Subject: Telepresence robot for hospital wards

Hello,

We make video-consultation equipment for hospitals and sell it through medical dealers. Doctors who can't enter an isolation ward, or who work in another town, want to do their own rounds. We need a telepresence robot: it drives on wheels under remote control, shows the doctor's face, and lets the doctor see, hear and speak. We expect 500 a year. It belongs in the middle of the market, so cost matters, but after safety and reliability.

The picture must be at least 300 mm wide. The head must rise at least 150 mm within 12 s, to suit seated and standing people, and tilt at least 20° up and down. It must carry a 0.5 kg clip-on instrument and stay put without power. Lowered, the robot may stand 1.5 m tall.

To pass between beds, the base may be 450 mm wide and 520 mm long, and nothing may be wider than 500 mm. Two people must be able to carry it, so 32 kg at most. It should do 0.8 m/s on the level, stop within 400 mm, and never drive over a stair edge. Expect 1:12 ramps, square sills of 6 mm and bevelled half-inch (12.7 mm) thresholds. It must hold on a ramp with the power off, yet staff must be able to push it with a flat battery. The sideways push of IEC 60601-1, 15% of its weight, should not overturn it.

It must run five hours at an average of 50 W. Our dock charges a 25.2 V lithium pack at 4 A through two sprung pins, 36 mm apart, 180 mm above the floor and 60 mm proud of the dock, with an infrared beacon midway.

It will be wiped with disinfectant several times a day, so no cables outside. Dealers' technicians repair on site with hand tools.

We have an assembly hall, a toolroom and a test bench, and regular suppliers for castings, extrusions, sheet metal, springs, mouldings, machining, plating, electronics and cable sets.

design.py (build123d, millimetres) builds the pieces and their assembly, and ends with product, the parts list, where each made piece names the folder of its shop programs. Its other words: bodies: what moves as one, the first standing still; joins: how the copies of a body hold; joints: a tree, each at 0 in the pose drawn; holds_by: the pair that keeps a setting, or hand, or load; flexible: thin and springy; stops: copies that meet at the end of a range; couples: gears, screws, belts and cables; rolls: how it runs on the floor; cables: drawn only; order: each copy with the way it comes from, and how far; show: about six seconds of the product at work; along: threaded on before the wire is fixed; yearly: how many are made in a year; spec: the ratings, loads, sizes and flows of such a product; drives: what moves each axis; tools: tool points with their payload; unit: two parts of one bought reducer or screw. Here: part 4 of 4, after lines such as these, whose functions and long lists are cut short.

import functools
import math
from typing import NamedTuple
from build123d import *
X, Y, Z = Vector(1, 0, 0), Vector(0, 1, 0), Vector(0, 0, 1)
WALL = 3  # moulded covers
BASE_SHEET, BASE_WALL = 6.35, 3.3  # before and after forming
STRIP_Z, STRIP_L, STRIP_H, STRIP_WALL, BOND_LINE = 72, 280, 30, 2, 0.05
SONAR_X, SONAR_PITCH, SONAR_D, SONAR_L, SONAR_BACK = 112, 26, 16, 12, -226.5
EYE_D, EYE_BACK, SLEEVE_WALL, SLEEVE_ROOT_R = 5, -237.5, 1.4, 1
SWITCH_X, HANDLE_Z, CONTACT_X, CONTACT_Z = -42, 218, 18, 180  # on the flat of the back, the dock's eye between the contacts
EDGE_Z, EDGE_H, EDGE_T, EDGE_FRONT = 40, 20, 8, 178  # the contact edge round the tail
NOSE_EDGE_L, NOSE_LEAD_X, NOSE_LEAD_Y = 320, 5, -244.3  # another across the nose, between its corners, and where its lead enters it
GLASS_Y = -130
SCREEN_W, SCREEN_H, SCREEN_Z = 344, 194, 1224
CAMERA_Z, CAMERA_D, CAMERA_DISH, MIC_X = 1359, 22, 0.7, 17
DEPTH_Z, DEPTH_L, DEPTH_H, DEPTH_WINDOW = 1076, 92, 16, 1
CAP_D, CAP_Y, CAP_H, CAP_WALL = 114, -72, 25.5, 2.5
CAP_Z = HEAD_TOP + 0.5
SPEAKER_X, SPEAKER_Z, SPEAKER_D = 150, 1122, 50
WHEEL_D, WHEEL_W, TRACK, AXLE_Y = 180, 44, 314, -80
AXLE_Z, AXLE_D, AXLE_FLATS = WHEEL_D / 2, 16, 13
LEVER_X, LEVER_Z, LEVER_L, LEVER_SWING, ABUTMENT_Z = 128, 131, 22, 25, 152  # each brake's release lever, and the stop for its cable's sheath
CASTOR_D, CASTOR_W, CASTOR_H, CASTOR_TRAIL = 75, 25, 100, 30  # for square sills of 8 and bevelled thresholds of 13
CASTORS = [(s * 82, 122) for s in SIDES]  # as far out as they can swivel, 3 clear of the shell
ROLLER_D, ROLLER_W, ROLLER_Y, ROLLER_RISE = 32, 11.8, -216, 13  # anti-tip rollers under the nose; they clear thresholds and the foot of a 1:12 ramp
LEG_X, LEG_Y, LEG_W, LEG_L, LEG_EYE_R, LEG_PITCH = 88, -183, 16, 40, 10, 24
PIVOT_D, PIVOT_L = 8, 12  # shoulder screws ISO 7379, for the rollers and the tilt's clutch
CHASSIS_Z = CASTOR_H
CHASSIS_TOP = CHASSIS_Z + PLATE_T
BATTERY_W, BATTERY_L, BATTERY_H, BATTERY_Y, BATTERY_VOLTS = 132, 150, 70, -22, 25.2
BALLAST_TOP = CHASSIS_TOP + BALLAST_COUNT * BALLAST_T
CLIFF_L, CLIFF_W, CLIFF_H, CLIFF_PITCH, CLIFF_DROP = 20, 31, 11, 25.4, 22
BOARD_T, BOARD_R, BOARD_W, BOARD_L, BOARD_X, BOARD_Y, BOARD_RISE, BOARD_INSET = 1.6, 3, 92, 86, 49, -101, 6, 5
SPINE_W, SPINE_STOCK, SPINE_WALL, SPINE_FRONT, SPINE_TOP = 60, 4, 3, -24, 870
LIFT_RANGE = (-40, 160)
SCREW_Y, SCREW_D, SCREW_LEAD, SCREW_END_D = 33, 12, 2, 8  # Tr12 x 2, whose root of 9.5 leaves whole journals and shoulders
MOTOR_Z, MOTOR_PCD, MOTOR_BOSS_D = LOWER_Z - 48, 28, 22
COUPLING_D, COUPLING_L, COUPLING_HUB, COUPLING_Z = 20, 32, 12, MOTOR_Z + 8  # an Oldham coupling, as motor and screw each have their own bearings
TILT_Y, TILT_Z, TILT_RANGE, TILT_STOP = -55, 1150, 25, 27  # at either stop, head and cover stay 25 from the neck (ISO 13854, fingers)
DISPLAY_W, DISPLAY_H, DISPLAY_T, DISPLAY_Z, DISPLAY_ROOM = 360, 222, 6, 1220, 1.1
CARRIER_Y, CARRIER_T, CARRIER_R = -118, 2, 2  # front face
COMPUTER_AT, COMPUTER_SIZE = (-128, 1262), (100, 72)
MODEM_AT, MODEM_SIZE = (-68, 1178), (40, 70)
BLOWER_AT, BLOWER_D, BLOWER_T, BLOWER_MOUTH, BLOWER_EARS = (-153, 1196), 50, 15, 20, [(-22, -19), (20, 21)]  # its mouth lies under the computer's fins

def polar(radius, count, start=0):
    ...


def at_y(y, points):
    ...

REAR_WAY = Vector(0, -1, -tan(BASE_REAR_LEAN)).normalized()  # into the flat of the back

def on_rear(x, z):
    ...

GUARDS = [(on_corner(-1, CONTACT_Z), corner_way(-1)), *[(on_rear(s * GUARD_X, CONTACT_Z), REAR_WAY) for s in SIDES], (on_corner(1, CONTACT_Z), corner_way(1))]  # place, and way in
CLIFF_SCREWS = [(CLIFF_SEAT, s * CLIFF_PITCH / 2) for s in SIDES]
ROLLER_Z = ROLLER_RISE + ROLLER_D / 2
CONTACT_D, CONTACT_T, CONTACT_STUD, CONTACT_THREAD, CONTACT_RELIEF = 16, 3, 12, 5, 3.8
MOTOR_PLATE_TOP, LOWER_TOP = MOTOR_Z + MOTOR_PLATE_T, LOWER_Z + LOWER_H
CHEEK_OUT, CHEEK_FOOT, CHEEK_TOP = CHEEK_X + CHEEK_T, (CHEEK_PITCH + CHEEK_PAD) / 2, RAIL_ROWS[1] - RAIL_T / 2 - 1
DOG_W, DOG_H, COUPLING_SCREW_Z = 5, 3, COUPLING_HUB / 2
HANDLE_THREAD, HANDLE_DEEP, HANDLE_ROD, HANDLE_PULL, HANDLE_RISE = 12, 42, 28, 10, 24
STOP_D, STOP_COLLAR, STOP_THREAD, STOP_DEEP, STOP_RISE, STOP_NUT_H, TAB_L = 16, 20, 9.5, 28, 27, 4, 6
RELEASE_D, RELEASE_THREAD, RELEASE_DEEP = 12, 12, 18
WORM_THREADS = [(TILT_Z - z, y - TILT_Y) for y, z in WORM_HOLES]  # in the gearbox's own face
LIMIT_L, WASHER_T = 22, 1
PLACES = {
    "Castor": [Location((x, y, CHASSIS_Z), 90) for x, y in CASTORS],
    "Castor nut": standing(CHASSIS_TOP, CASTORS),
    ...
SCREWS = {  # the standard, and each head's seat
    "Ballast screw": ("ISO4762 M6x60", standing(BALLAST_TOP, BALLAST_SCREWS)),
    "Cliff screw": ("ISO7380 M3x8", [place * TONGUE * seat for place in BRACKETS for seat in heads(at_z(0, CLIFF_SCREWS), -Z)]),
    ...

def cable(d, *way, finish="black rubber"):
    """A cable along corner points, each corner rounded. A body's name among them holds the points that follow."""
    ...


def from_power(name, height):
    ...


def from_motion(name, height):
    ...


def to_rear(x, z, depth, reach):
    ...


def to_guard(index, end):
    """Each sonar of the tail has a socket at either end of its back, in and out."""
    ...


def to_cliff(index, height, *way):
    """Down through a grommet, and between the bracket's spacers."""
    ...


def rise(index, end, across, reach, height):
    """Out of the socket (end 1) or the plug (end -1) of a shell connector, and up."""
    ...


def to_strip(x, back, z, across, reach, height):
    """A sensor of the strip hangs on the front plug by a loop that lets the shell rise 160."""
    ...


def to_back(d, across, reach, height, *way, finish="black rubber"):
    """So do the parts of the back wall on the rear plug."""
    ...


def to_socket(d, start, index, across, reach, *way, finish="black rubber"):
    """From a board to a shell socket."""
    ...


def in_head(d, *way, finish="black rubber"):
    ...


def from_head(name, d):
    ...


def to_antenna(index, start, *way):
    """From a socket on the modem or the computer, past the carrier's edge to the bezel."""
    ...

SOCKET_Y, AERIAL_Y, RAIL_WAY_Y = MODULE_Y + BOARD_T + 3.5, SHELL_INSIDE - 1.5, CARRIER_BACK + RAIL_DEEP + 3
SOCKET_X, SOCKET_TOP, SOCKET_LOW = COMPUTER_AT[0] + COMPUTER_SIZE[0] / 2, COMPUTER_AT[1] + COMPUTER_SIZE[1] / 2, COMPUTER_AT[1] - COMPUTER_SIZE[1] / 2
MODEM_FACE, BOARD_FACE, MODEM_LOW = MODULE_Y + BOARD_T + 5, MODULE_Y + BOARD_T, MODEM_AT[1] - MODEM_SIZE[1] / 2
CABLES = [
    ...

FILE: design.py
    to_strip(-SONAR_X, SONAR_BACK + BOARD_T, STRIP_Z + 8, -6, 40, 170),
    to_strip(0, EYE_BACK + 3, STRIP_Z, 0, 22, 162),
    cable(2.5, *rise(0, -1, -3, 31, 166), (NOSE_LEAD_X, -192, 166), (NOSE_LEAD_X, EYE_BACK + 16, CHASSIS_TOP + 16), (NOSE_LEAD_X, EYE_BACK + 16, EDGE_Z), (NOSE_LEAD_X, NOSE_LEAD_Y, EDGE_Z)),
    to_strip(SONAR_X, SONAR_BACK + BOARD_T, STRIP_Z + 8, 6, 12, 172),
    to_socket(4, from_power("charge", 146), 1, -7, 14, (-99, -118, 146), (-99, -60, 146), finish="red rubber"),
    to_socket(4, from_power("switch", 146), 1, -2, 24, (-78, -80, 146)),
    to_socket(3, from_motion("dock eye", 142), 1, 3, 32, (0, -50, 142)),
    to_socket(3, from_motion("guard", 150), 1, 7, 12, (30, -40, 150), (-44, -40, 150)),
    to_back(4, 7, 14, 170, (-69, -10, 170), (-69, -10, 244), (SWITCH_X, 74, 244), *to_rear(SWITCH_X, HANDLE_Z, 30, 22)),
    to_back(3, 3, 26, 250, (-10, 118, 250), (-10, 124, 200), *to_rear(0, CONTACT_Z, BASE_WALL + 3, 18)),
    to_back(3, -0.5, 38, 236, (-CONTACT_X - 4, 126, 236), *to_rear(-CONTACT_X, CONTACT_Z, CONTACT_STUD, 16), finish="red rubber"),
    to_back(3, -4, 20, 256, (CONTACT_X, 100, 256), *to_rear(CONTACT_X, CONTACT_Z, CONTACT_STUD, 16)),
    to_back(3, -7.5, 44, 186, (-90, 20, 186), (-124, 20, 186), *to_guard(0, -1)),
    *[cable(3, *to_guard(k, 1)[::-1], *to_guard(k + 1, -1)) for k in range(3)],
    cable(3, *to_guard(3, 1)[::-1], (70, 104, 190), (24, 122, 210), to_rear(5.4, HANDLE_Z, HANDLE_ROD, 0)[0]),
    cable(3, to_rear(0, EDGE_Z, 0, 0)[0], *[to_rear(0, z, depth, 0)[0] for z, depth in ((EDGE_Z, 14), (80, 8), (BALLAST_TOP + 10, 8))], (8, 118, 163), (8, 108, 190), to_rear(0, HANDLE_Z - 5.4, HANDLE_ROD, 0)[0]),
    to_cliff(0, 156, (-20, -152, 156), (-51, -166, 156)),
    to_cliff(1, 156, (88, -142, 156), (52, -142, 156), (52, -166, 156)),
    to_cliff(2, 160, (0, -102, 160), (0, -70, 160), (-38, -34, 160), (-38, 73, 160), (-5, 73, 160)),
    to_cliff(3, 146, (88, 73, 146), (5, 73, 146)),
    in_head(4.5, from_head("computer", 4.5), (24, -106.15, COMPUTER_AT[1] - 16), (0, -103, COMPUTER_AT[1] - 16), (-50, SOCKET_Y, COMPUTER_AT[1] - 16), (SOCKET_X, SOCKET_Y, COMPUTER_AT[1] - 16)),
    in_head(3, from_head("tilt", 3), (62, -104, 1312), (49.5, TILT_Y - 10.4, 1312), (49.5, TILT_Y - 10.4, TILT_Z + 100), finish="red rubber"),
    in_head(3, from_head("encoder", 3), (24, -106.9, 1228), (8, -98, 1228), (-54, -90, 1228), (-54, TILT_Y, TILT_Z), (-CHEEK_OUT - BOARD_T - 5, TILT_Y, TILT_Z), finish="grey rubber"),
    # The loudspeakers' leads are long enough to be plugged with the head shell held 160 off
    in_head(2.5, from_head("left speaker", 2.5), (66, -106, 1199), (20, -101, 1199), (-110, -101, 1199), (-110, -106, SPEAKER_Z), (16 - SPEAKER_X, -106, SPEAKER_Z)),
    in_head(2.5, from_head("right speaker", 2.5), *at_y(-106, [(106, 1190), (186, 1190), (186, 1162), (110, 1162), (110, SPEAKER_Z), (SPEAKER_X - 16, SPEAKER_Z)])),
    in_head(2, (-18, GLASS_Y + WALL + DISPLAY_T, COMPUTER_AT[1] + 16), (-18, SOCKET_Y, COMPUTER_AT[1] + 16), (SOCKET_X, SOCKET_Y, COMPUTER_AT[1] + 16)),
    in_head(3, (0, CARRIER_Y + BOARD_T + 4, CAMERA_Z), (0, -101, CAMERA_Z), (-24, -101, 1343), (-46, RAIL_WAY_Y, 1343), (-46, RAIL_WAY_Y, 1314), (-100, SOCKET_Y, 1314), (-100, SOCKET_Y, SOCKET_TOP)),
    in_head(3, (0, CAP_Y + 2, CAP_Z + CAP_H - CAP_WALL - BOARD_T - 5), (0, CAP_Y + 2, 1344), (-58, -86, 1344), (-58, RAIL_WAY_Y + 2, 1322), (-90, SOCKET_Y, 1322), (-120, SOCKET_Y, 1322), (-120, SOCKET_Y, SOCKET_TOP)),
    in_head(3.5, (-35, -113, DEPTH_Z), (-48, -113, DEPTH_Z - 2), (-54, RAIL_WAY_Y, DEPTH_Z + 10), (-54, RAIL_WAY_Y, 1112), (-60, -113, 1134), (-60, -113, COMPUTER_AT[1] - 18), (-56, SOCKET_Y, COMPUTER_AT[1]),
            (SOCKET_X, SOCKET_Y, COMPUTER_AT[1])),
    in_head(3, *at_y(BOARD_FACE + 2, [(MODEM_AT[0], MODEM_LOW), (MODEM_AT[0], MODEM_LOW - 36), (-96, MODEM_LOW - 36), (-96, SOCKET_LOW)])),  # each USB plug has 24 of straight room
    in_head(2, *at_y(BOARD_FACE + 2, [(BLOWER_AT[0] - BLOWER_D / 2, BLOWER_AT[1]), (-190, BLOWER_AT[1]), (-190, COMPUTER_AT[1] - 12), (SOCKET_X - COMPUTER_SIZE[0], COMPUTER_AT[1] - 12)]), finish="red rubber"),
    to_antenna(0, (-78, MODEM_FACE, 1162), (-114, 1156), (-114, 1092)),
    to_antenna(1, (-78, MODEM_FACE, 1172), (-204, 1162), (-204, 1184)),
    to_antenna(2, (-150, BOARD_FACE, 1293), (-150, 1306), (-112, 1344)),
    to_antenna(3, (-66, MODEM_FACE, 1162), (-66, 1088), (102, 1088)),
    to_antenna(4, (-58, MODEM_FACE, 1162), (-58, 1092), (98, 1092), (98, 1156), (204, 1156), (204, 1184)),
    to_antenna(5, (-136, BOARD_FACE, 1293), (-94, 1348), (106, 1348)),
]


# ---------------------------------------------------------------- the product

def made(name, material, finish, **more):
    return name, {"folder": name.lower().replace(" ", "_"), "material": material, "finish": finish, **more}


def bought(name, sold_as, material=None, finish=None, grams=None, threads=None):
    return name, {key: value for key, value in {"bought": sold_as, "material": material, "finish": finish, "grams": grams, "threads": threads}.items() if value}


def thread(male, d, pitch, start, end, points=((0, 0),)):
    return [{"male": male, "d": d, "pitch": pitch, "from": [x, y, start], "to": [x, y, end]} for x, y in points]


def every(*names):
    return [f"{name}-{k + 1}" for name in names for k in range(len(SCREWS[name][1] if name in SCREWS else PLACES[name]))]


def one(*names, copy=1):
    return [f"{name}-{copy}" for name in names]


def put(copies, way=None, travel=30):
    copies = [copies] if isinstance(copies, str) else copies
    return {"put": copies, "from": [round(v, 4) for v in way], "travel": travel} if way is not None else {"put": copies}


def drive_in(name, numbers=None):
    """One step for each way that these screws come from."""
    spec, seats = SCREWS[name]
    ways = {}
    for k, seat in enumerate(seats, 1):
        if not numbers or k in numbers:
            ways.setdefault(tuple(round(v, 4) for v in seat.z_axis.direction), []).append(f"{name}-{k}")
    return [put(copies, way, float(spec.split("x")[1]) + 5) for way, copies in ways.items()]


def group(name, steps, way, travel):
    return [{"group": name, "steps": steps}, put("@" + name, way, travel)]


def hinge(name, on, moves, at, axis, **more):
    return {"name": name, "type": "hinge", "on": on, "moves": moves, "at": list(at), "axis": list(axis), **more}


WHITE, BRIGHT, BLACK, ZINC = "#ececee plastic", "aluminium", "black plastic", "zinc steel"
ALUMINIUM, PLATE = "aluminium 6061-T6", "mild steel S235"
CASTOR = "swivel castor, stem or bolt hole 75 x 25, M10 x 25, 60 kg"
HUB_MOTOR = "hub motor 180 x 44, 24 V, 3 N m, 7 N m peak, with encoder, CAN servo driver and spring-applied brake 2 N m 24 V 4 W with release lever"
LIFT_MOTOR = "planetary gear motor 36 mm, 24 V, 600 rpm, 0.35 N m, encoder"
TILT_MOTOR = "worm gear motor 24 V 10 rpm, 3.5 N m, 58 x 40, shaft 8 mm"
LEAD_SCREW = "lead screw Tr12 x 2 with machined ends and flanged bronze nut"
STOP_BUTTON = "keyed emergency stop switch for a 16 mm hole, 30 mm mushroom, twist release, 2 NC, 30 V 3 A"
RELEASE_BUTTON = "momentary push switch 12 mm, 36 V 2 A"
CONNECTOR = "latching connector pair, keyed, 12 poles, 5 A, socket with screw ears"
POWER_SWITCH = "latching push switch 19 mm, 36 V 5 A"
SONAR = "ultrasonic ranging module 5 V, two 16 mm transducers"
RELEASE_PULL = "twist-lock T-handle for two Bowden cables, M12 sleeve, 10 mm stroke, with a switch 1 NC"
OLDHAM = "Oldham coupling 20 x 32, bores 8, 1.7 N m, for 1 mm of offset"
SHOULDER_SCREW = f"shoulder screw {PIVOT_D} x {PIVOT_L}, M6, ISO 7379, 12.9"
WHEELS = ((1, -1, "left"), (2, 1, "right"))  # copy, side, name


def wheel_steps(k, side, name):
    roller = [put(f"Roller leg-{k}"), put(f"Roller-{k}", X * side), put(f"Roller screw-{k}", X * side)]
    return [put(f"Axle block-{k}", -Z), put(one("Hub stator", "Hub rotor", "Tyre", "Brake lever", copy=k), X * side, 80), put(f"Axle clamp-{k}", -Z), *drive_in("Axle screw", (2 * k - 1, 2 * k)),
            *group(name + " roller", roller, -Z, 30), *drive_in("Leg screw", (2 * k - 1, 2 * k))]


def cliff_steps(k):
    steps = [put(f"Cliff bracket-{k}"), put(f"Cliff sensor-{k}", Z), *drive_in("Cliff screw", (2 * k - 1, 2 * k))]
    return group(f"cliff {k}", steps, -Z, 30)


def bearing(name, copy):
    return one(name + " outer", name + " inner", copy=copy)


LIFT_STEPS = [
    put("Carriage-1"), put("Slide pad-1", -X), put("Slide pad-2", X), put(one("Lead screw", "Lead nut"), -Z, 230), *drive_in("Nut screw"), put("Neck-1", Z), *drive_in("Neck screw"),
    *group("lower bearing", [put("Lower block-1"), put("Cable liner-2", Z), put(bearing("Screw bearing", 1), Z)], -Z, 60),
    *group("mid guide", [put("Mid block-1"), put("Guide bush-1", -Z, 40), put(bearing("Screw bearing", 2), -Z)], Z, 530),
    *group("top guide", [put("Guide block-1"), put("Guide bush-2", Z, 40)], Z, 380),
    *group("lift drive", [put("Motor plate-1"), put("Cable liner-1", Z), put(one("Lift motor", "Lift shaft"), -Z), *drive_in("Lift motor screw"), put([*every("Coupling"), "Coupling disc-1"], Z),
                          *drive_in("Coupling screw", [1])], -Z, 40),
    put("Spine-1", -Y, 80), put("P-clip-1", Y, 70), *drive_in("Clip screw", [1]), *drive_in("Spine screw"), *drive_in("Coupling screw", [2]), put("Foot-1", -Z, 40), *drive_in("Tenon screw"),
    put(every("Limit switch"), X), put(every("Limit nut"), X), put(every("Light spacer"), -Y), put("Light board-1", -Y), *drive_in("Light screw"),
    put("Wiper-1", Z, 340), put("Collar-1", Z, 340), *drive_in("Collar screw")]
SHELL_STEPS = [
    put("Base shell-1"), put("Sensor strip-1", -Y, 40), *[put([f"Sonar-{k}", f"Sonar can-{2 * k - 1}", f"Sonar can-{2 * k}"], Y) for k in (1, 2)],
    put("Infrared eye-1", Y), put("Infrared eye-2", REAR_WAY),
    # Each insert lies in the mould before its block is shot round it
    *[step for k in range(1, 5) for step in group(f"block {k}", [put(f"Shell insert-{k}"), put(f"Shell block-{k}", Z)], -Z, 80)],
    put("Power switch-1", -REAR_WAY, 40), put("Power switch nut-1", REAR_WAY, 40), put(one("Release sleeve", "Release handle"), -REAR_WAY, 50), put("Release sleeve nut-1", REAR_WAY, 50),
    *[put(f"Guard sonar-{k}", -way) for k, (_, way) in enumerate(GUARDS, 1)], put("Contact edge-1", Y), put("Nose edge-1", -Y),
    put(every("Charge contact"), -REAR_WAY), put(every("Contact washer"), REAR_WAY), put(every("Contact nut"), REAR_WAY)]
BACK_STEPS = [put("Column rear-1"), put(one("Stop button", "Stop button head"), Y), put("Stop button nut-1", -Y), put("Stop button contacts-1", -Y),
              put("Release button-1", Y), put("Release button nut-1", -Y)]
TILT_STEPS = [
    put("Yoke-1"), put("Stop pin-1", -X), *group("trunnion", [put("Drive trunnion-1"), put("Clutch lining-1", -X)], X, 30),
    *[put(copy, -X) for copy in ("Thrust washer-1", *every("Disc spring"), "Clutch shim-1", "Thrust washer-2")], put("Clutch screw-1", -X, 40),
    put("Magnet trunnion-1", -X), *drive_in("Trunnion screw"), put("Magnet-1", -X),
    *group("motor side", [put("Motor cheek-1"), put(bearing("Tilt bearing", 2), -X), put(one("Tilt gearbox", "Tilt motor", "Tilt motor tags", "Tilt shaft"), X), *drive_in("Tilt motor screw")], X, 30),
    *group("encoder side", [put("Encoder cheek-1"), put(bearing("Tilt bearing", 1), X), put("Tilt encoder-1", -X), *drive_in("Encoder screw")], -X, 30)]
CARRIER_STEPS = [put("Carrier-1"), put("Grommet-1", Z), put("Cable clip-1", Y), put(every("Standoff"), -Y), put(every("Carrier rail"), Y), *drive_in("Rail screw"),
                 put(one("Computer", "Modem", "Head board", "Blower"), Y),
                 *drive_in("Module screw"), *drive_in("Blower screw"), *group("tilt unit", TILT_STEPS, Y, 120), *drive_in("Cheek screw"), put(every("Foam strip"), -Y)]
HEAD_STEPS = [
    put("Bezel-1"), put("Depth window-1", -Y), put("Camera ring-1", Y), put(every("Antenna"), Y), put(one("Camera", "Depth camera", "Display"), Y), *drive_in("Camera screw"),
    *group("carrier", CARRIER_STEPS, Y, 40), *drive_in("Carrier screw"),
    *group("back", [put("Head shell-1"), put(every("Loudspeaker"), -Y, 40)], Y, 160), *drive_in("Head screw"),
    *group("cap", [put("Cap-1"), put("Cap rim-1", Z), put("Microphone array-1", -Z, 40)], Z, 40), *drive_in("Cap screw")]

product = {
    "name": "Hospital telepresence robot",
    "yearly": 500,
    "pieces": dict([
        made("Base shell", "ABS", WHITE), made("Column front", "ABS", WHITE), made("Column rear", "ABS", WHITE),
        *[made(name, "PC-ABS", WHITE) for name in ("Bezel", "Head shell", "Tilt cover", "Cap")],
        made("Sensor strip", "PC", BLACK), made("Diffuser", "PC", "#9c86ff plastic"), made("Depth window", "acrylic", BLACK), made("Shell block", "ABS", WHITE),
        made("Camera ring", "acetal (POM)", BLACK), *[made(name, "acetal (POM)", "white plastic") for name in ("Guide bush", "Slide pad", "Cable liner")],
        *[made(name, "foam", "black rubber") for name in ("Foam strip", "Battery cushion")],
        *[made(name, PLATE, ZINC) for name in ("Ballast", "Axle clamp")], *[made(name, "galvanised steel DX51D", ZINC) for name in ("Battery tray", "Cliff bracket")],
        made("Drive trunnion", "alloy steel 42CrMo4", "blackened steel"), made("Magnet trunnion", "stainless steel 303", "stainless steel"),
        *[made(name, ALUMINIUM, BRIGHT) for name in ("Chassis", "Axle block", "Roller leg", "Foot", "Motor plate", "Lower block", "Mid block", "Guide block", "Carriage", "Collar",
                                                     "Yoke", "Motor cheek", "Encoder cheek", "Carrier rail", "Cap rim")],
        made("Spine", "aluminium 6063-T6", BRIGHT), *[made(name, "aluminium 5052-H32", BRIGHT) for name in ("Carrier", "Drip cover")], made("Neck", "stainless steel 304", "stainless steel"),
        made("Charge contact", "brass C360", "nickel"),
        *[made(name, "FR4", "green plastic") for name in ("Power board", "Motion board", "Head board", "Light board")],

        bought("Castor head", CASTOR, "steel", ZINC, 63, thread(True, 10, 1.5, 0, 25)), bought("Castor fork", CASTOR, "steel", ZINC, 118),
        bought("Castor wheel", CASTOR, "rubber", "grey rubber", 101), bought("Roller", "wheel 32 x 12, polyurethane on nylon, plain bore 8, 30 kg", "polyurethane", "grey rubber", 10),
        bought("Hub stator", HUB_MOTOR, "steel", "blackened steel", 1500), bought("Hub rotor", HUB_MOTOR, "aluminium", BRIGHT, 750), bought("Tyre", HUB_MOTOR, "polyurethane", "grey rubber", 300),
        bought("Brake lever", HUB_MOTOR, "steel", ZINC, 6),
        *[bought(name, SHOULDER_SCREW, "alloy steel 12.9", "blackened steel", 11.9, thread(True, 6, 1, -2.6, -11)) for name in ("Roller screw", "Clutch screw")],
        bought("Release sleeve", RELEASE_PULL, "brass", "nickel", 24, thread(True, HANDLE_THREAD, 1, 0, -14)), bought("Release handle", RELEASE_PULL, "plastic", "red plastic", 14),
        bought("Release sleeve nut", RELEASE_PULL, "brass", "nickel", 6, thread(False, HANDLE_THREAD, 1, 0, -4)),
        bought("Guard sonar", "ultrasonic sensor 18 mm, 5 V 15 mA, I2C in and out, 100 degrees wide, 0.03 to 1.5 m", "plastic", WHITE, 7),
        bought("Contact edge", "self-adhesive safety contact edge 20 x 8, 310 long, normally closed, 5 V", "rubber", "light grey rubber", 40),
        bought("Nose edge", "self-adhesive safety contact edge 20 x 8, 320 long, normally closed, 5 V", "rubber", "light grey rubber", 41),
        bought("Cliff spacer", "aluminium round spacer M4 x 22, plain, outside 8", "aluminium", BRIGHT, 2.1),
        bought("Shell washer", "heavy washer DIN 7349 M4, 12 x 1.6, zinc steel", "steel", ZINC, 1.24),
        bought("Coupling", OLDHAM, "aluminium", BRIGHT, 8.6, [{"male": False, "d": 4, "pitch": 0.7, "from": [0, COUPLING_D / 2, COUPLING_SCREW_Z], "to": [0, SCREW_END_D / 2, COUPLING_SCREW_Z]}]),
        bought("Coupling disc", OLDHAM, "acetal", BLACK, 2.6),
        bought("Clutch lining", "friction disc for torque limiters 30 x 20 x 1, organic, dry friction 0.35", "phenolic", "brown plastic", 0.7),
        bought("Disc spring", "disc spring DIN 2093 A, 16 x 8.2 x 0.9, 1010 N", "spring steel 51CrV4", "blackened steel", 1.05),
        bought("Clutch shim", "shim ring 8 x 14 x 1, steel, DIN 988", "steel", "steel", 0.81),
        bought("Battery", "lithium battery pack 25.2 V 290 Wh 25 A with protection board, thermistor and XT60 socket", "plastic", "blue plastic", 2200),
        bought("Cliff sensor", "time-of-flight distance sensor 31 x 20 x 11, 5 V, 1 m, 10 ms, window output", "plastic", BLACK, 12, thread(False, 3, 0.5, 0, CLIFF_H, CLIFF_SCREWS)),
        bought("Shell socket", CONNECTOR, "nylon", BLACK, 5), bought("Shell plug", CONNECTOR, "nylon", BLACK, 4),
        bought("Limit switch", "inductive proximity switch M8 x 1, 10 to 30 V, 2 mm on all metals", "brass", "nickel", 8, thread(True, 8, 1, 0, LIMIT_L)),
        bought("Infrared eye", "infrared receiver 5 mm, 3.3 V, with lead", "plastic", BLACK, 1),
        bought("Sonar", SONAR, "plastic", BLACK, 7), bought("Sonar can", SONAR, "aluminium", BRIGHT, 1),
        bought("Stop button", STOP_BUTTON, "plastic", "yellow plastic", 5, thread(True, STOP_D, 1, 0.5 - WALL, -STOP_THREAD)), bought("Stop button head", STOP_BUTTON, "plastic", "red plastic", 6),
        bought("Stop button contacts", STOP_BUTTON, "plastic", BLACK, 5), bought("Stop button nut", STOP_BUTTON, "plastic", "grey plastic", 1.5, thread(False, STOP_D, 1, 0, -STOP_NUT_H)),
        bought("Release button", RELEASE_BUTTON, "stainless steel", "stainless steel", 5.8, thread(True, RELEASE_D, 0.75, 0, -RELEASE_THREAD)),
        bought("Release button nut", RELEASE_BUTTON, "brass", "nickel", 1.1, thread(False, RELEASE_D, 0.75, 0, -3)),
        bought("Power switch", POWER_SWITCH, "stainless steel", "stainless steel", 18, thread(True, 19, 1, 0, -14)),
        bought("Power switch nut", POWER_SWITCH, "brass", "nickel", 3, thread(False, 19, 1, 0, -3)),
        bought("Board pillar", "male-female hexagon standoff M3 x 6 + 6, 5.5 across flats, brass", "brass", "brass", 1.4, thread(True, 3, 0.5, -0.75, -6) + thread(False, 3, 0.5, BOARD_RISE, 1.5)),
        bought("Light spacer", "round spacer M3 x 3, bore 3.2, outside 6, nylon", "nylon", "white plastic", 0.1),
        bought("Lift motor", LIFT_MOTOR, "steel", ZINC, 395, thread(False, 3, 0.5, 0, -7, polar(MOTOR_PCD / 2, 4, 45))), bought("Lift shaft", LIFT_MOTOR, "steel", "steel", 15),
        bought("Lead screw", LEAD_SCREW, "steel", "steel", 190), bought("Lead nut", LEAD_SCREW, "bronze", "brass", 48),
        bought("Grommet", "push-in rubber grommet for a 16 mm hole, 16 x 12, 2 mm panel", "rubber", "black rubber", 1),
        bought("Chassis grommet", "push-in rubber grommet for a 30 mm hole, 30 x 24, 10 mm panel", "rubber", "black rubber", 5),
        bought("Cable clip", "self-adhesive cable clip for 6 mm, nylon", "nylon", "white plastic", 0.5),
        ("P-clip", {"bought": "nylon P-clip 6 mm, 10 wide, M4, black", "material": "nylon", "finish": BLACK, "grams": 0.65, "flexible": True}),
        bought("Blower", "blower fan 50 x 50 x 15, 12 V 1.2 W, 7 m3/h", "plastic", BLACK, 26),
        bought("Wiper", "felt ring 31 x 39 x 3.5", "felt", "grey fabric", 0.4),
        bought("Tilt gearbox", TILT_MOTOR, "zinc", ZINC, 230, thread(False, 4, 0.7, 0, -6, WORM_THREADS)), bought("Tilt motor", TILT_MOTOR, "steel", ZINC, 160),
        bought("Tilt motor tags", TILT_MOTOR, "brass", "brass", 0.22), bought("Tilt shaft", TILT_MOTOR, "steel", "steel", 18.7),
        bought("Tilt encoder", "absolute magnetic encoder module 14 bit, 3.3 V", "plastic", "green plastic", 4),
        bought("Computer", "single-board computer with heat sink, 12 V 12 W", "aluminium", "blackened steel", 130), bought("Modem", "5G modem module, USB, 5 V 4 W", "steel", "nickel", 35),
        bought("Display", "touch display 15.6 inch, 1920 x 1080, eDP, 12 V 8 W", "glass", "#24248c plastic", 620),
        bought("Camera", "camera module 4K, USB, 5 V", "plastic", "#101014 plastic", 15), bought("Depth camera", "depth camera module, USB, 5 V 2 W", "plastic", "#2c3a44 plastic", 45),
        bought("Loudspeaker", "loudspeaker 50 mm, 8 ohm 3 W", "steel", BLACK, 45), bought("Antenna", "flexible antenna 60 x 12, self-adhesive", "plastic", BLACK, 1),
        bought("Microphone array", "four-microphone array module, USB, 5 V", "plastic", "green plastic", 10),
        # The magnet is magnetised across its diameter, the standoffs are clinched and the inserts knurled; all are drawn plain
        *[bought(name, standard) for name, standard in (
            ("Castor nut", "ISO7040 M10"), ("Axle dowel", "ISO2338 5x16"), ("Limit nut", "ISO4035 M8x1"), ("Contact nut", "ISO4032 M5"), ("Contact washer", "ISO7089 M5"),
            ("Thrust washer", "ISO7089 M8"), ("Shell insert", "INSERT M4x8"), ("Standoff", "STANDOFF M3x8"), ("Magnet", "MAGNET 6x2.5"),
            ("Foot dowel", "ISO2338 5x16"), ("Stop pin", "ISO2338 5x16"), ("Screw bearing outer", "BEARING 608"), ("Screw bearing inner", "BEARING 608"),
            ("Tilt bearing outer", "BEARING 6801"), ("Tilt bearing inner", "BEARING 6801"))],
        bought("Neck screw", "cone-point set screw M6 x 10, ISO 4027", "steel", "blackened steel", 1.3, thread(True, 6, 1, 0, -7.7)),
        *[bought(name, standard) for name, (standard, _) in SCREWS.items() if name != "Neck screw"]]),
    "bodies": {
        "base": ["Chassis-1"],
        **{f"{name} wheel": one("Hub rotor", "Tyre", copy=k) for k, _, name in WHEELS},
        **{f"{name} {piece.lower()}": [f"{piece}-{k}"] for k, _, name in WHEELS for piece in ("Brake lever", "Castor fork", "Castor wheel", "Roller")},
        "release handle": ["Release handle-1"],
        "lift screw": one("Lead screw", "Coupling disc", "Lift shaft", "Screw bearing inner") + ["Screw bearing inner-2", *every("Coupling", "Coupling screw")],
        "neck": one("Carriage", "Lead nut", "Neck", "Yoke", "Stop pin", "Drive trunnion", "Clutch lining", "Clutch shim", "Clutch screw", "Magnet trunnion", "Magnet", "Tilt shaft", "Tilt bearing inner")
                + ["Tilt bearing inner-2", "P-clip-2", "Clip screw-2", *every("Slide pad", "Nut screw", "Neck screw", "Yoke screw", "Trunnion screw", "Thrust washer", "Disc spring")],
        "head": one("Carrier", "Grommet", "Motor cheek", "Encoder cheek", "Tilt gearbox", "Tilt motor", "Tilt motor tags", "Tilt encoder", "Head board", "Computer", "Modem", "Bezel", "Display", "Camera ring", "Camera",
                    "Depth window", "Depth camera", "Head shell", "Cap", "Cap rim", "Microphone array", "Tilt cover", "Tilt bearing outer", "Cable clip", "Blower")
                + ["Tilt bearing outer-2", *every("Standoff", "Foam strip", "Loudspeaker", "Antenna", "Tilt motor screw", "Encoder screw", "Cheek screw", "Module screw", "Blower screw", "Camera screw",
                                                  "Carrier rail", "Rail screw", "Carrier screw", "Head screw", "Cap screw", "Cover screw")]},
    "joins": [
        *[[copy, host + "-1", how] for name, host, how in (
            ("Shell block", "Base shell", "glue"), ("Guard sonar", "Base shell", "glue"), ("Sonar", "Sensor strip", "glue"), ("Foot dowel", "Chassis", "press"), ("Axle dowel", "Chassis", "press"),
            ("Slide pad", "Carriage", "press"), ("Battery cushion", "Chassis", "glue"), ("Chassis grommet", "Chassis", "snap"), ("Standoff", "Carrier", "press"),
            ("Foam strip", "Carrier", "glue"), ("Loudspeaker", "Head shell", "glue"), ("Antenna", "Bezel", "glue")) for copy in every(name)],
        *[[f"Shell insert-{k}", f"Shell block-{k}", "overmould"] for k in range(1, 5)],
        ["Guide bush-1", "Mid block-1", "snap"], ["Guide bush-2", "Guide block-1", "snap"], ["Cable clip-1", "Carrier-1", "glue"],
        *[[*one(a, b), "glue"] for a, b in (("Sensor strip", "Base shell"), ("Infrared eye", "Sensor strip"), ("Diffuser", "Column front"), ("Magnet", "Magnet trunnion"),
                                            ("Contact edge", "Base shell"), ("Nose edge", "Base shell"), ("Depth window", "Bezel"), ("Cap rim", "Cap"), ("Microphone array", "Cap"))],
        ["Cable liner-1", "Motor plate-1", "snap"], ["Cable liner-2", "Lower block-1", "snap"], ["Grommet-1", "Carrier-1", "snap"],
        ["Infrared eye-2", "Base shell-1", "glue"], ["Stop pin-1", "Yoke-1", "press"], ["Yoke-1", "Neck-1", "clamp"],
        *[[f"Screw bearing outer-{k}", block + "-1", "press"] for k, block in ((1, "Lower block"), (2, "Mid block"))],
        *[[f"Screw bearing inner-{k}", "Lead screw-1", "press"] for k in (1, 2)],
        *[[f"Tilt bearing outer-{k}", cheek + "-1", "press"] for k, cheek in ((1, "Encoder cheek"), (2, "Motor cheek"))],
        *[[f"Tilt bearing inner-{k}", trunnion + "-1", "press"] for k, trunnion in ((1, "Magnet trunnion"), (2, "Drive trunnion"))]],
    "joints": [
        *[hinge(f"{name} wheel", "base", f"{name} wheel", (side * TRACK / 2, AXLE_Y, AXLE_Z), X) for _, side, name in WHEELS],
        *[hinge(f"{name} castor swivel", "base", f"{name} castor fork", (*CASTORS[k - 1], CHASSIS_Z), Z) for k, _, name in WHEELS],
        *[hinge(f"{name} castor wheel", f"{name} castor fork", f"{name} castor wheel", (x, y + CASTOR_TRAIL, CASTOR_D / 2), X) for (x, y), (_, _, name) in zip(CASTORS, WHEELS)],
        *[hinge(f"{name} roller", "base", f"{name} roller", (side * (LEG_X + (LEG_W + PIVOT_L) / 2), ROLLER_Y, ROLLER_Z), X) for _, side, name in WHEELS],
        {"name": "brake release", "type": "slide", "on": "base", "moves": "release handle", "at": [round(v, 2) for v in on_rear(0, HANDLE_Z)], "axis": [round(-v, 4) for v in REAR_WAY],
         "range": [0, HANDLE_PULL], "holds_by": one("Release sleeve", "Release handle")},
        *[hinge(f"{name} brake lever", "base", f"{name} brake lever", (side * LEVER_X, AXLE_Y, LEVER_Z), Y * side, range=[0, LEVER_SWING]) for _, side, name in WHEELS],
        hinge("lift screw", "base", "lift screw", (0, SCREW_Y, LOWER_TOP), Z),
        {"name": "lift", "type": "slide", "on": "base", "moves": "neck", "at": [0, 0, SPINE_TOP], "axis": [0, 0, 1], "range": list(LIFT_RANGE)},
        hinge("tilt", "neck", "head", (0, TILT_Y, TILT_Z), X, range=[-TILT_RANGE, TILT_RANGE])],
    "stops": [
        {"joint": "lift", "at": LIFT_RANGE[0], "between": one("Lead nut", "Lower block")},
        {"joint": "lift", "at": LIFT_RANGE[1], "between": one("Carriage", "Guide bush")}],
    "couples": [{"follows": "lift screw", "drive": "lift", "ratio": -360 / SCREW_LEAD, "between": one("Lead screw", "Lead nut"), "unit": True},
                *[{"follows": f"{name} brake lever", "drive": "brake release", "ratio": LEVER_SWING / HANDLE_PULL, "cable": True} for _, _, name in WHEELS]],
    "rolls": {"along": [0, -1, 0], "wheels": [[f"{name} {joint}", f"{piece}-{k}"] for joint, piece in (("wheel", "Tyre"), ("castor wheel", "Castor wheel")) for k, _, name in WHEELS]},
    "drives": [
        *[{"joint": f"{name} wheel", "by": one("Hub stator", "Hub rotor", copy=k), "rated": 3, "peak": 7, "speed": 570, "brake": True} for k, _, name in WHEELS],
        {"joint": "lift", "by": one("Lift motor", "Lift shaft"), "rated": 300, "peak": 450, "speed": 20},  # the screw locks itself
        {"joint": "tilt", "by": one("Tilt gearbox", "Tilt shaft"), "rated": 3.5, "peak": 4.3, "speed": 48}],  # so does the worm; of its peak of 5, the clutch passes 4.3
    "tools": [{"on": "Display-1", "at": [0, GLASS_Y, SCREEN_Z], "payload_kg": 0.5}],
    # Rails
    #   VBAT    battery, 25.2 V (29.4 full), 20 A fuse on the power board; charged at 4 A from the two rear contacts, through a 5 A fuse and a diode; the dock is sold apart
    #   VSYS    VBAT through a 5 A fuse and the power switch, 25.2 V, 4 A: converters, both stop channels, light, limit switches
    #   VDRIVE  VBAT through two 16 A relays in series, 25.2 V, 6 A in use and 16 A at peak, with 10 A fuses for each wheel and one of 5 A for lift and tilt.
    #           Each coil hangs on its own NC contact of the stop button and its own output of the motion board. After a start command, never by itself, that board
    #           tests both contacts for a weld, charges VDRIVE through 22 ohm, and only then closes them
    #   BRAKE   the second stop channel through a switch of the motion board, or VBAT through a 1 A fuse while the release button is held, 25.2 V, 0.35 A
    #   5 V     converters on the motion board (base sensors) and the head board (amplifier), 1.5 A each; 3.3 V for each controller
    #   12 V    converter on the head board, 3 A: computer, which feeds display, cameras, microphones, modem and blower
    # Drivers and inputs
    #   hub motors and their encoders   servo driver in each hub, VDRIVE and CAN, 6 A at peak, one cable each from the power board through the hollow axle;
    #                                   0.9 m/s forward, 0.5 where their current shows a ramp, 0.3 backward; they brake with 2 N m each, and stop in 290 from full speed;
    #                                   the tail moves at 0.1 m/s at most while one of its sonars sees anything within 300
    #   wheel brakes                    BRAKE, in the same cables; without it their springs hold 2 N m each, twice what a 1:12 ramp asks.
    #                                   With no power at all the T-handle on the back lifts both through their Bowden cables, and locks by a quarter turn
    #   lift motor and its encoder      DRV8871 and timer inputs on the motion board, VDRIVE, 2 A at peak, lift cable; the screw holds without power
    #   tilt motor                      DRV8871 on the head board, VDRIVE, 1.6 A at peak, tilt cable; the trunk brings VSYS, VDRIVE and CAN up the neck; the worm holds
    #   tilt encoder                    SPI on the head board, encoder cable
    #   stop button, release button     power board, a lead for each stop channel and one for the release down the column; the safety cable takes both stop channels to the motion board, and its outputs back
    #   power switch, charge contacts   power board, through the rear shell connector
    #   sonars, infrared eyes           motion board, through the shell connectors
    #   guard sonars, contact edge      motion board, guard cable through the rear shell connector: 5 V and I2C from sonar to sonar, and one normally closed loop
    #                                   through the edge and the T-handle's switch; while that is open the board drops both drive relays and BRAKE
    #   nose edge                       motion board, a normally closed loop of its own in the front eye's cable, through the front shell connector;
    #                                   while that is open the board drops both drive relays and BRAKE
    #   limit switches, cliff sensors, light board   motion board, one cable each; the link cable joins it to the power board
    #   loudspeakers                    amplifier on the head board
    #   blower                          the computer's fan header, 12 V 0.1 A; it draws through its grille and blows up the fins and out of the vents
    "cables": CABLES,
    "order": [  # each cable is drawn in and plugged before the cover over it goes on, the base shell's plugs and Bowden cables while it hangs 160 up; these steps leave that out
        put("Chassis-1"), put(every("Foot dowel", "Axle dowel", "Board pillar", "Chassis grommet"), Z), put(every("Battery cushion"), -Z),
        put(every("Cliff spacer"), -Z), *[step for k in range(1, 5) for step in cliff_steps(k)], *drive_in("Bracket screw"),
        *[put(one("Shell socket", "Shell plug", copy=k), Z) for k in (1, 2)], *drive_in("Socket screw"),
        *[put(one("Castor head", "Castor fork", "Castor wheel", copy=k), -Z) for k in (1, 2)], put(every("Castor nut"), Z), *[put(copy, Z) for copy in every("Ballast")], *drive_in("Ballast screw"),
        *[step for wheel in WHEELS for step in wheel_steps(*wheel)], put(one("Power board", "Motion board"), Z), *drive_in("Board screw"),
        *group("lift", LIFT_STEPS, Z, 40), *drive_in("Foot screw"), put("Drip cover-1", -Y, 160), *drive_in("Drip screw"),
        *group("column back", BACK_STEPS, Y, 90), *drive_in("Column mount screw"), put(every("P-clip")[2:], -X, 12), *drive_in("Lead clip screw"),
        *group("prow", [put("Column front-1"), put("Diffuser-1", Y, 100)], -Y, 90), *drive_in("Column screw"),
        {"group": "shell", "steps": SHELL_STEPS}, {"put": ["@shell"], "path": [[0, 0, 450], [0, 16, 0], [0, 0, 750]]}, put(every("Shell washer"), -Z), *drive_in("Shell screw"),
        *group("head", HEAD_STEPS, Z, 170), *drive_in("Yoke screw"), put("P-clip-2", Z, 20), *drive_in("Clip screw", [2]), put("Tilt cover-1", Y, 170), *drive_in("Cover screw"),
        put("Battery-1", -Z, 110), put("Battery tray-1", -Z, 50), *drive_in("Tray screw")],
    "show": [{"light": True, "seconds": 0.5}, {"move": {"roll": 450}, "seconds": 1.5}, {"move": {"lift": 160, "tilt": -12}, "seconds": 1.5},
             {"move": {"lift": -40, "tilt": 22}, "seconds": 1.5}, {"move": {"lift": 0, "tilt": 0, "roll": 0}, "seconds": 1.5}],
    "spec": {"grams": 29000, "volts": BATTERY_VOLTS, "watts": 50, "run_hours": 5},
}
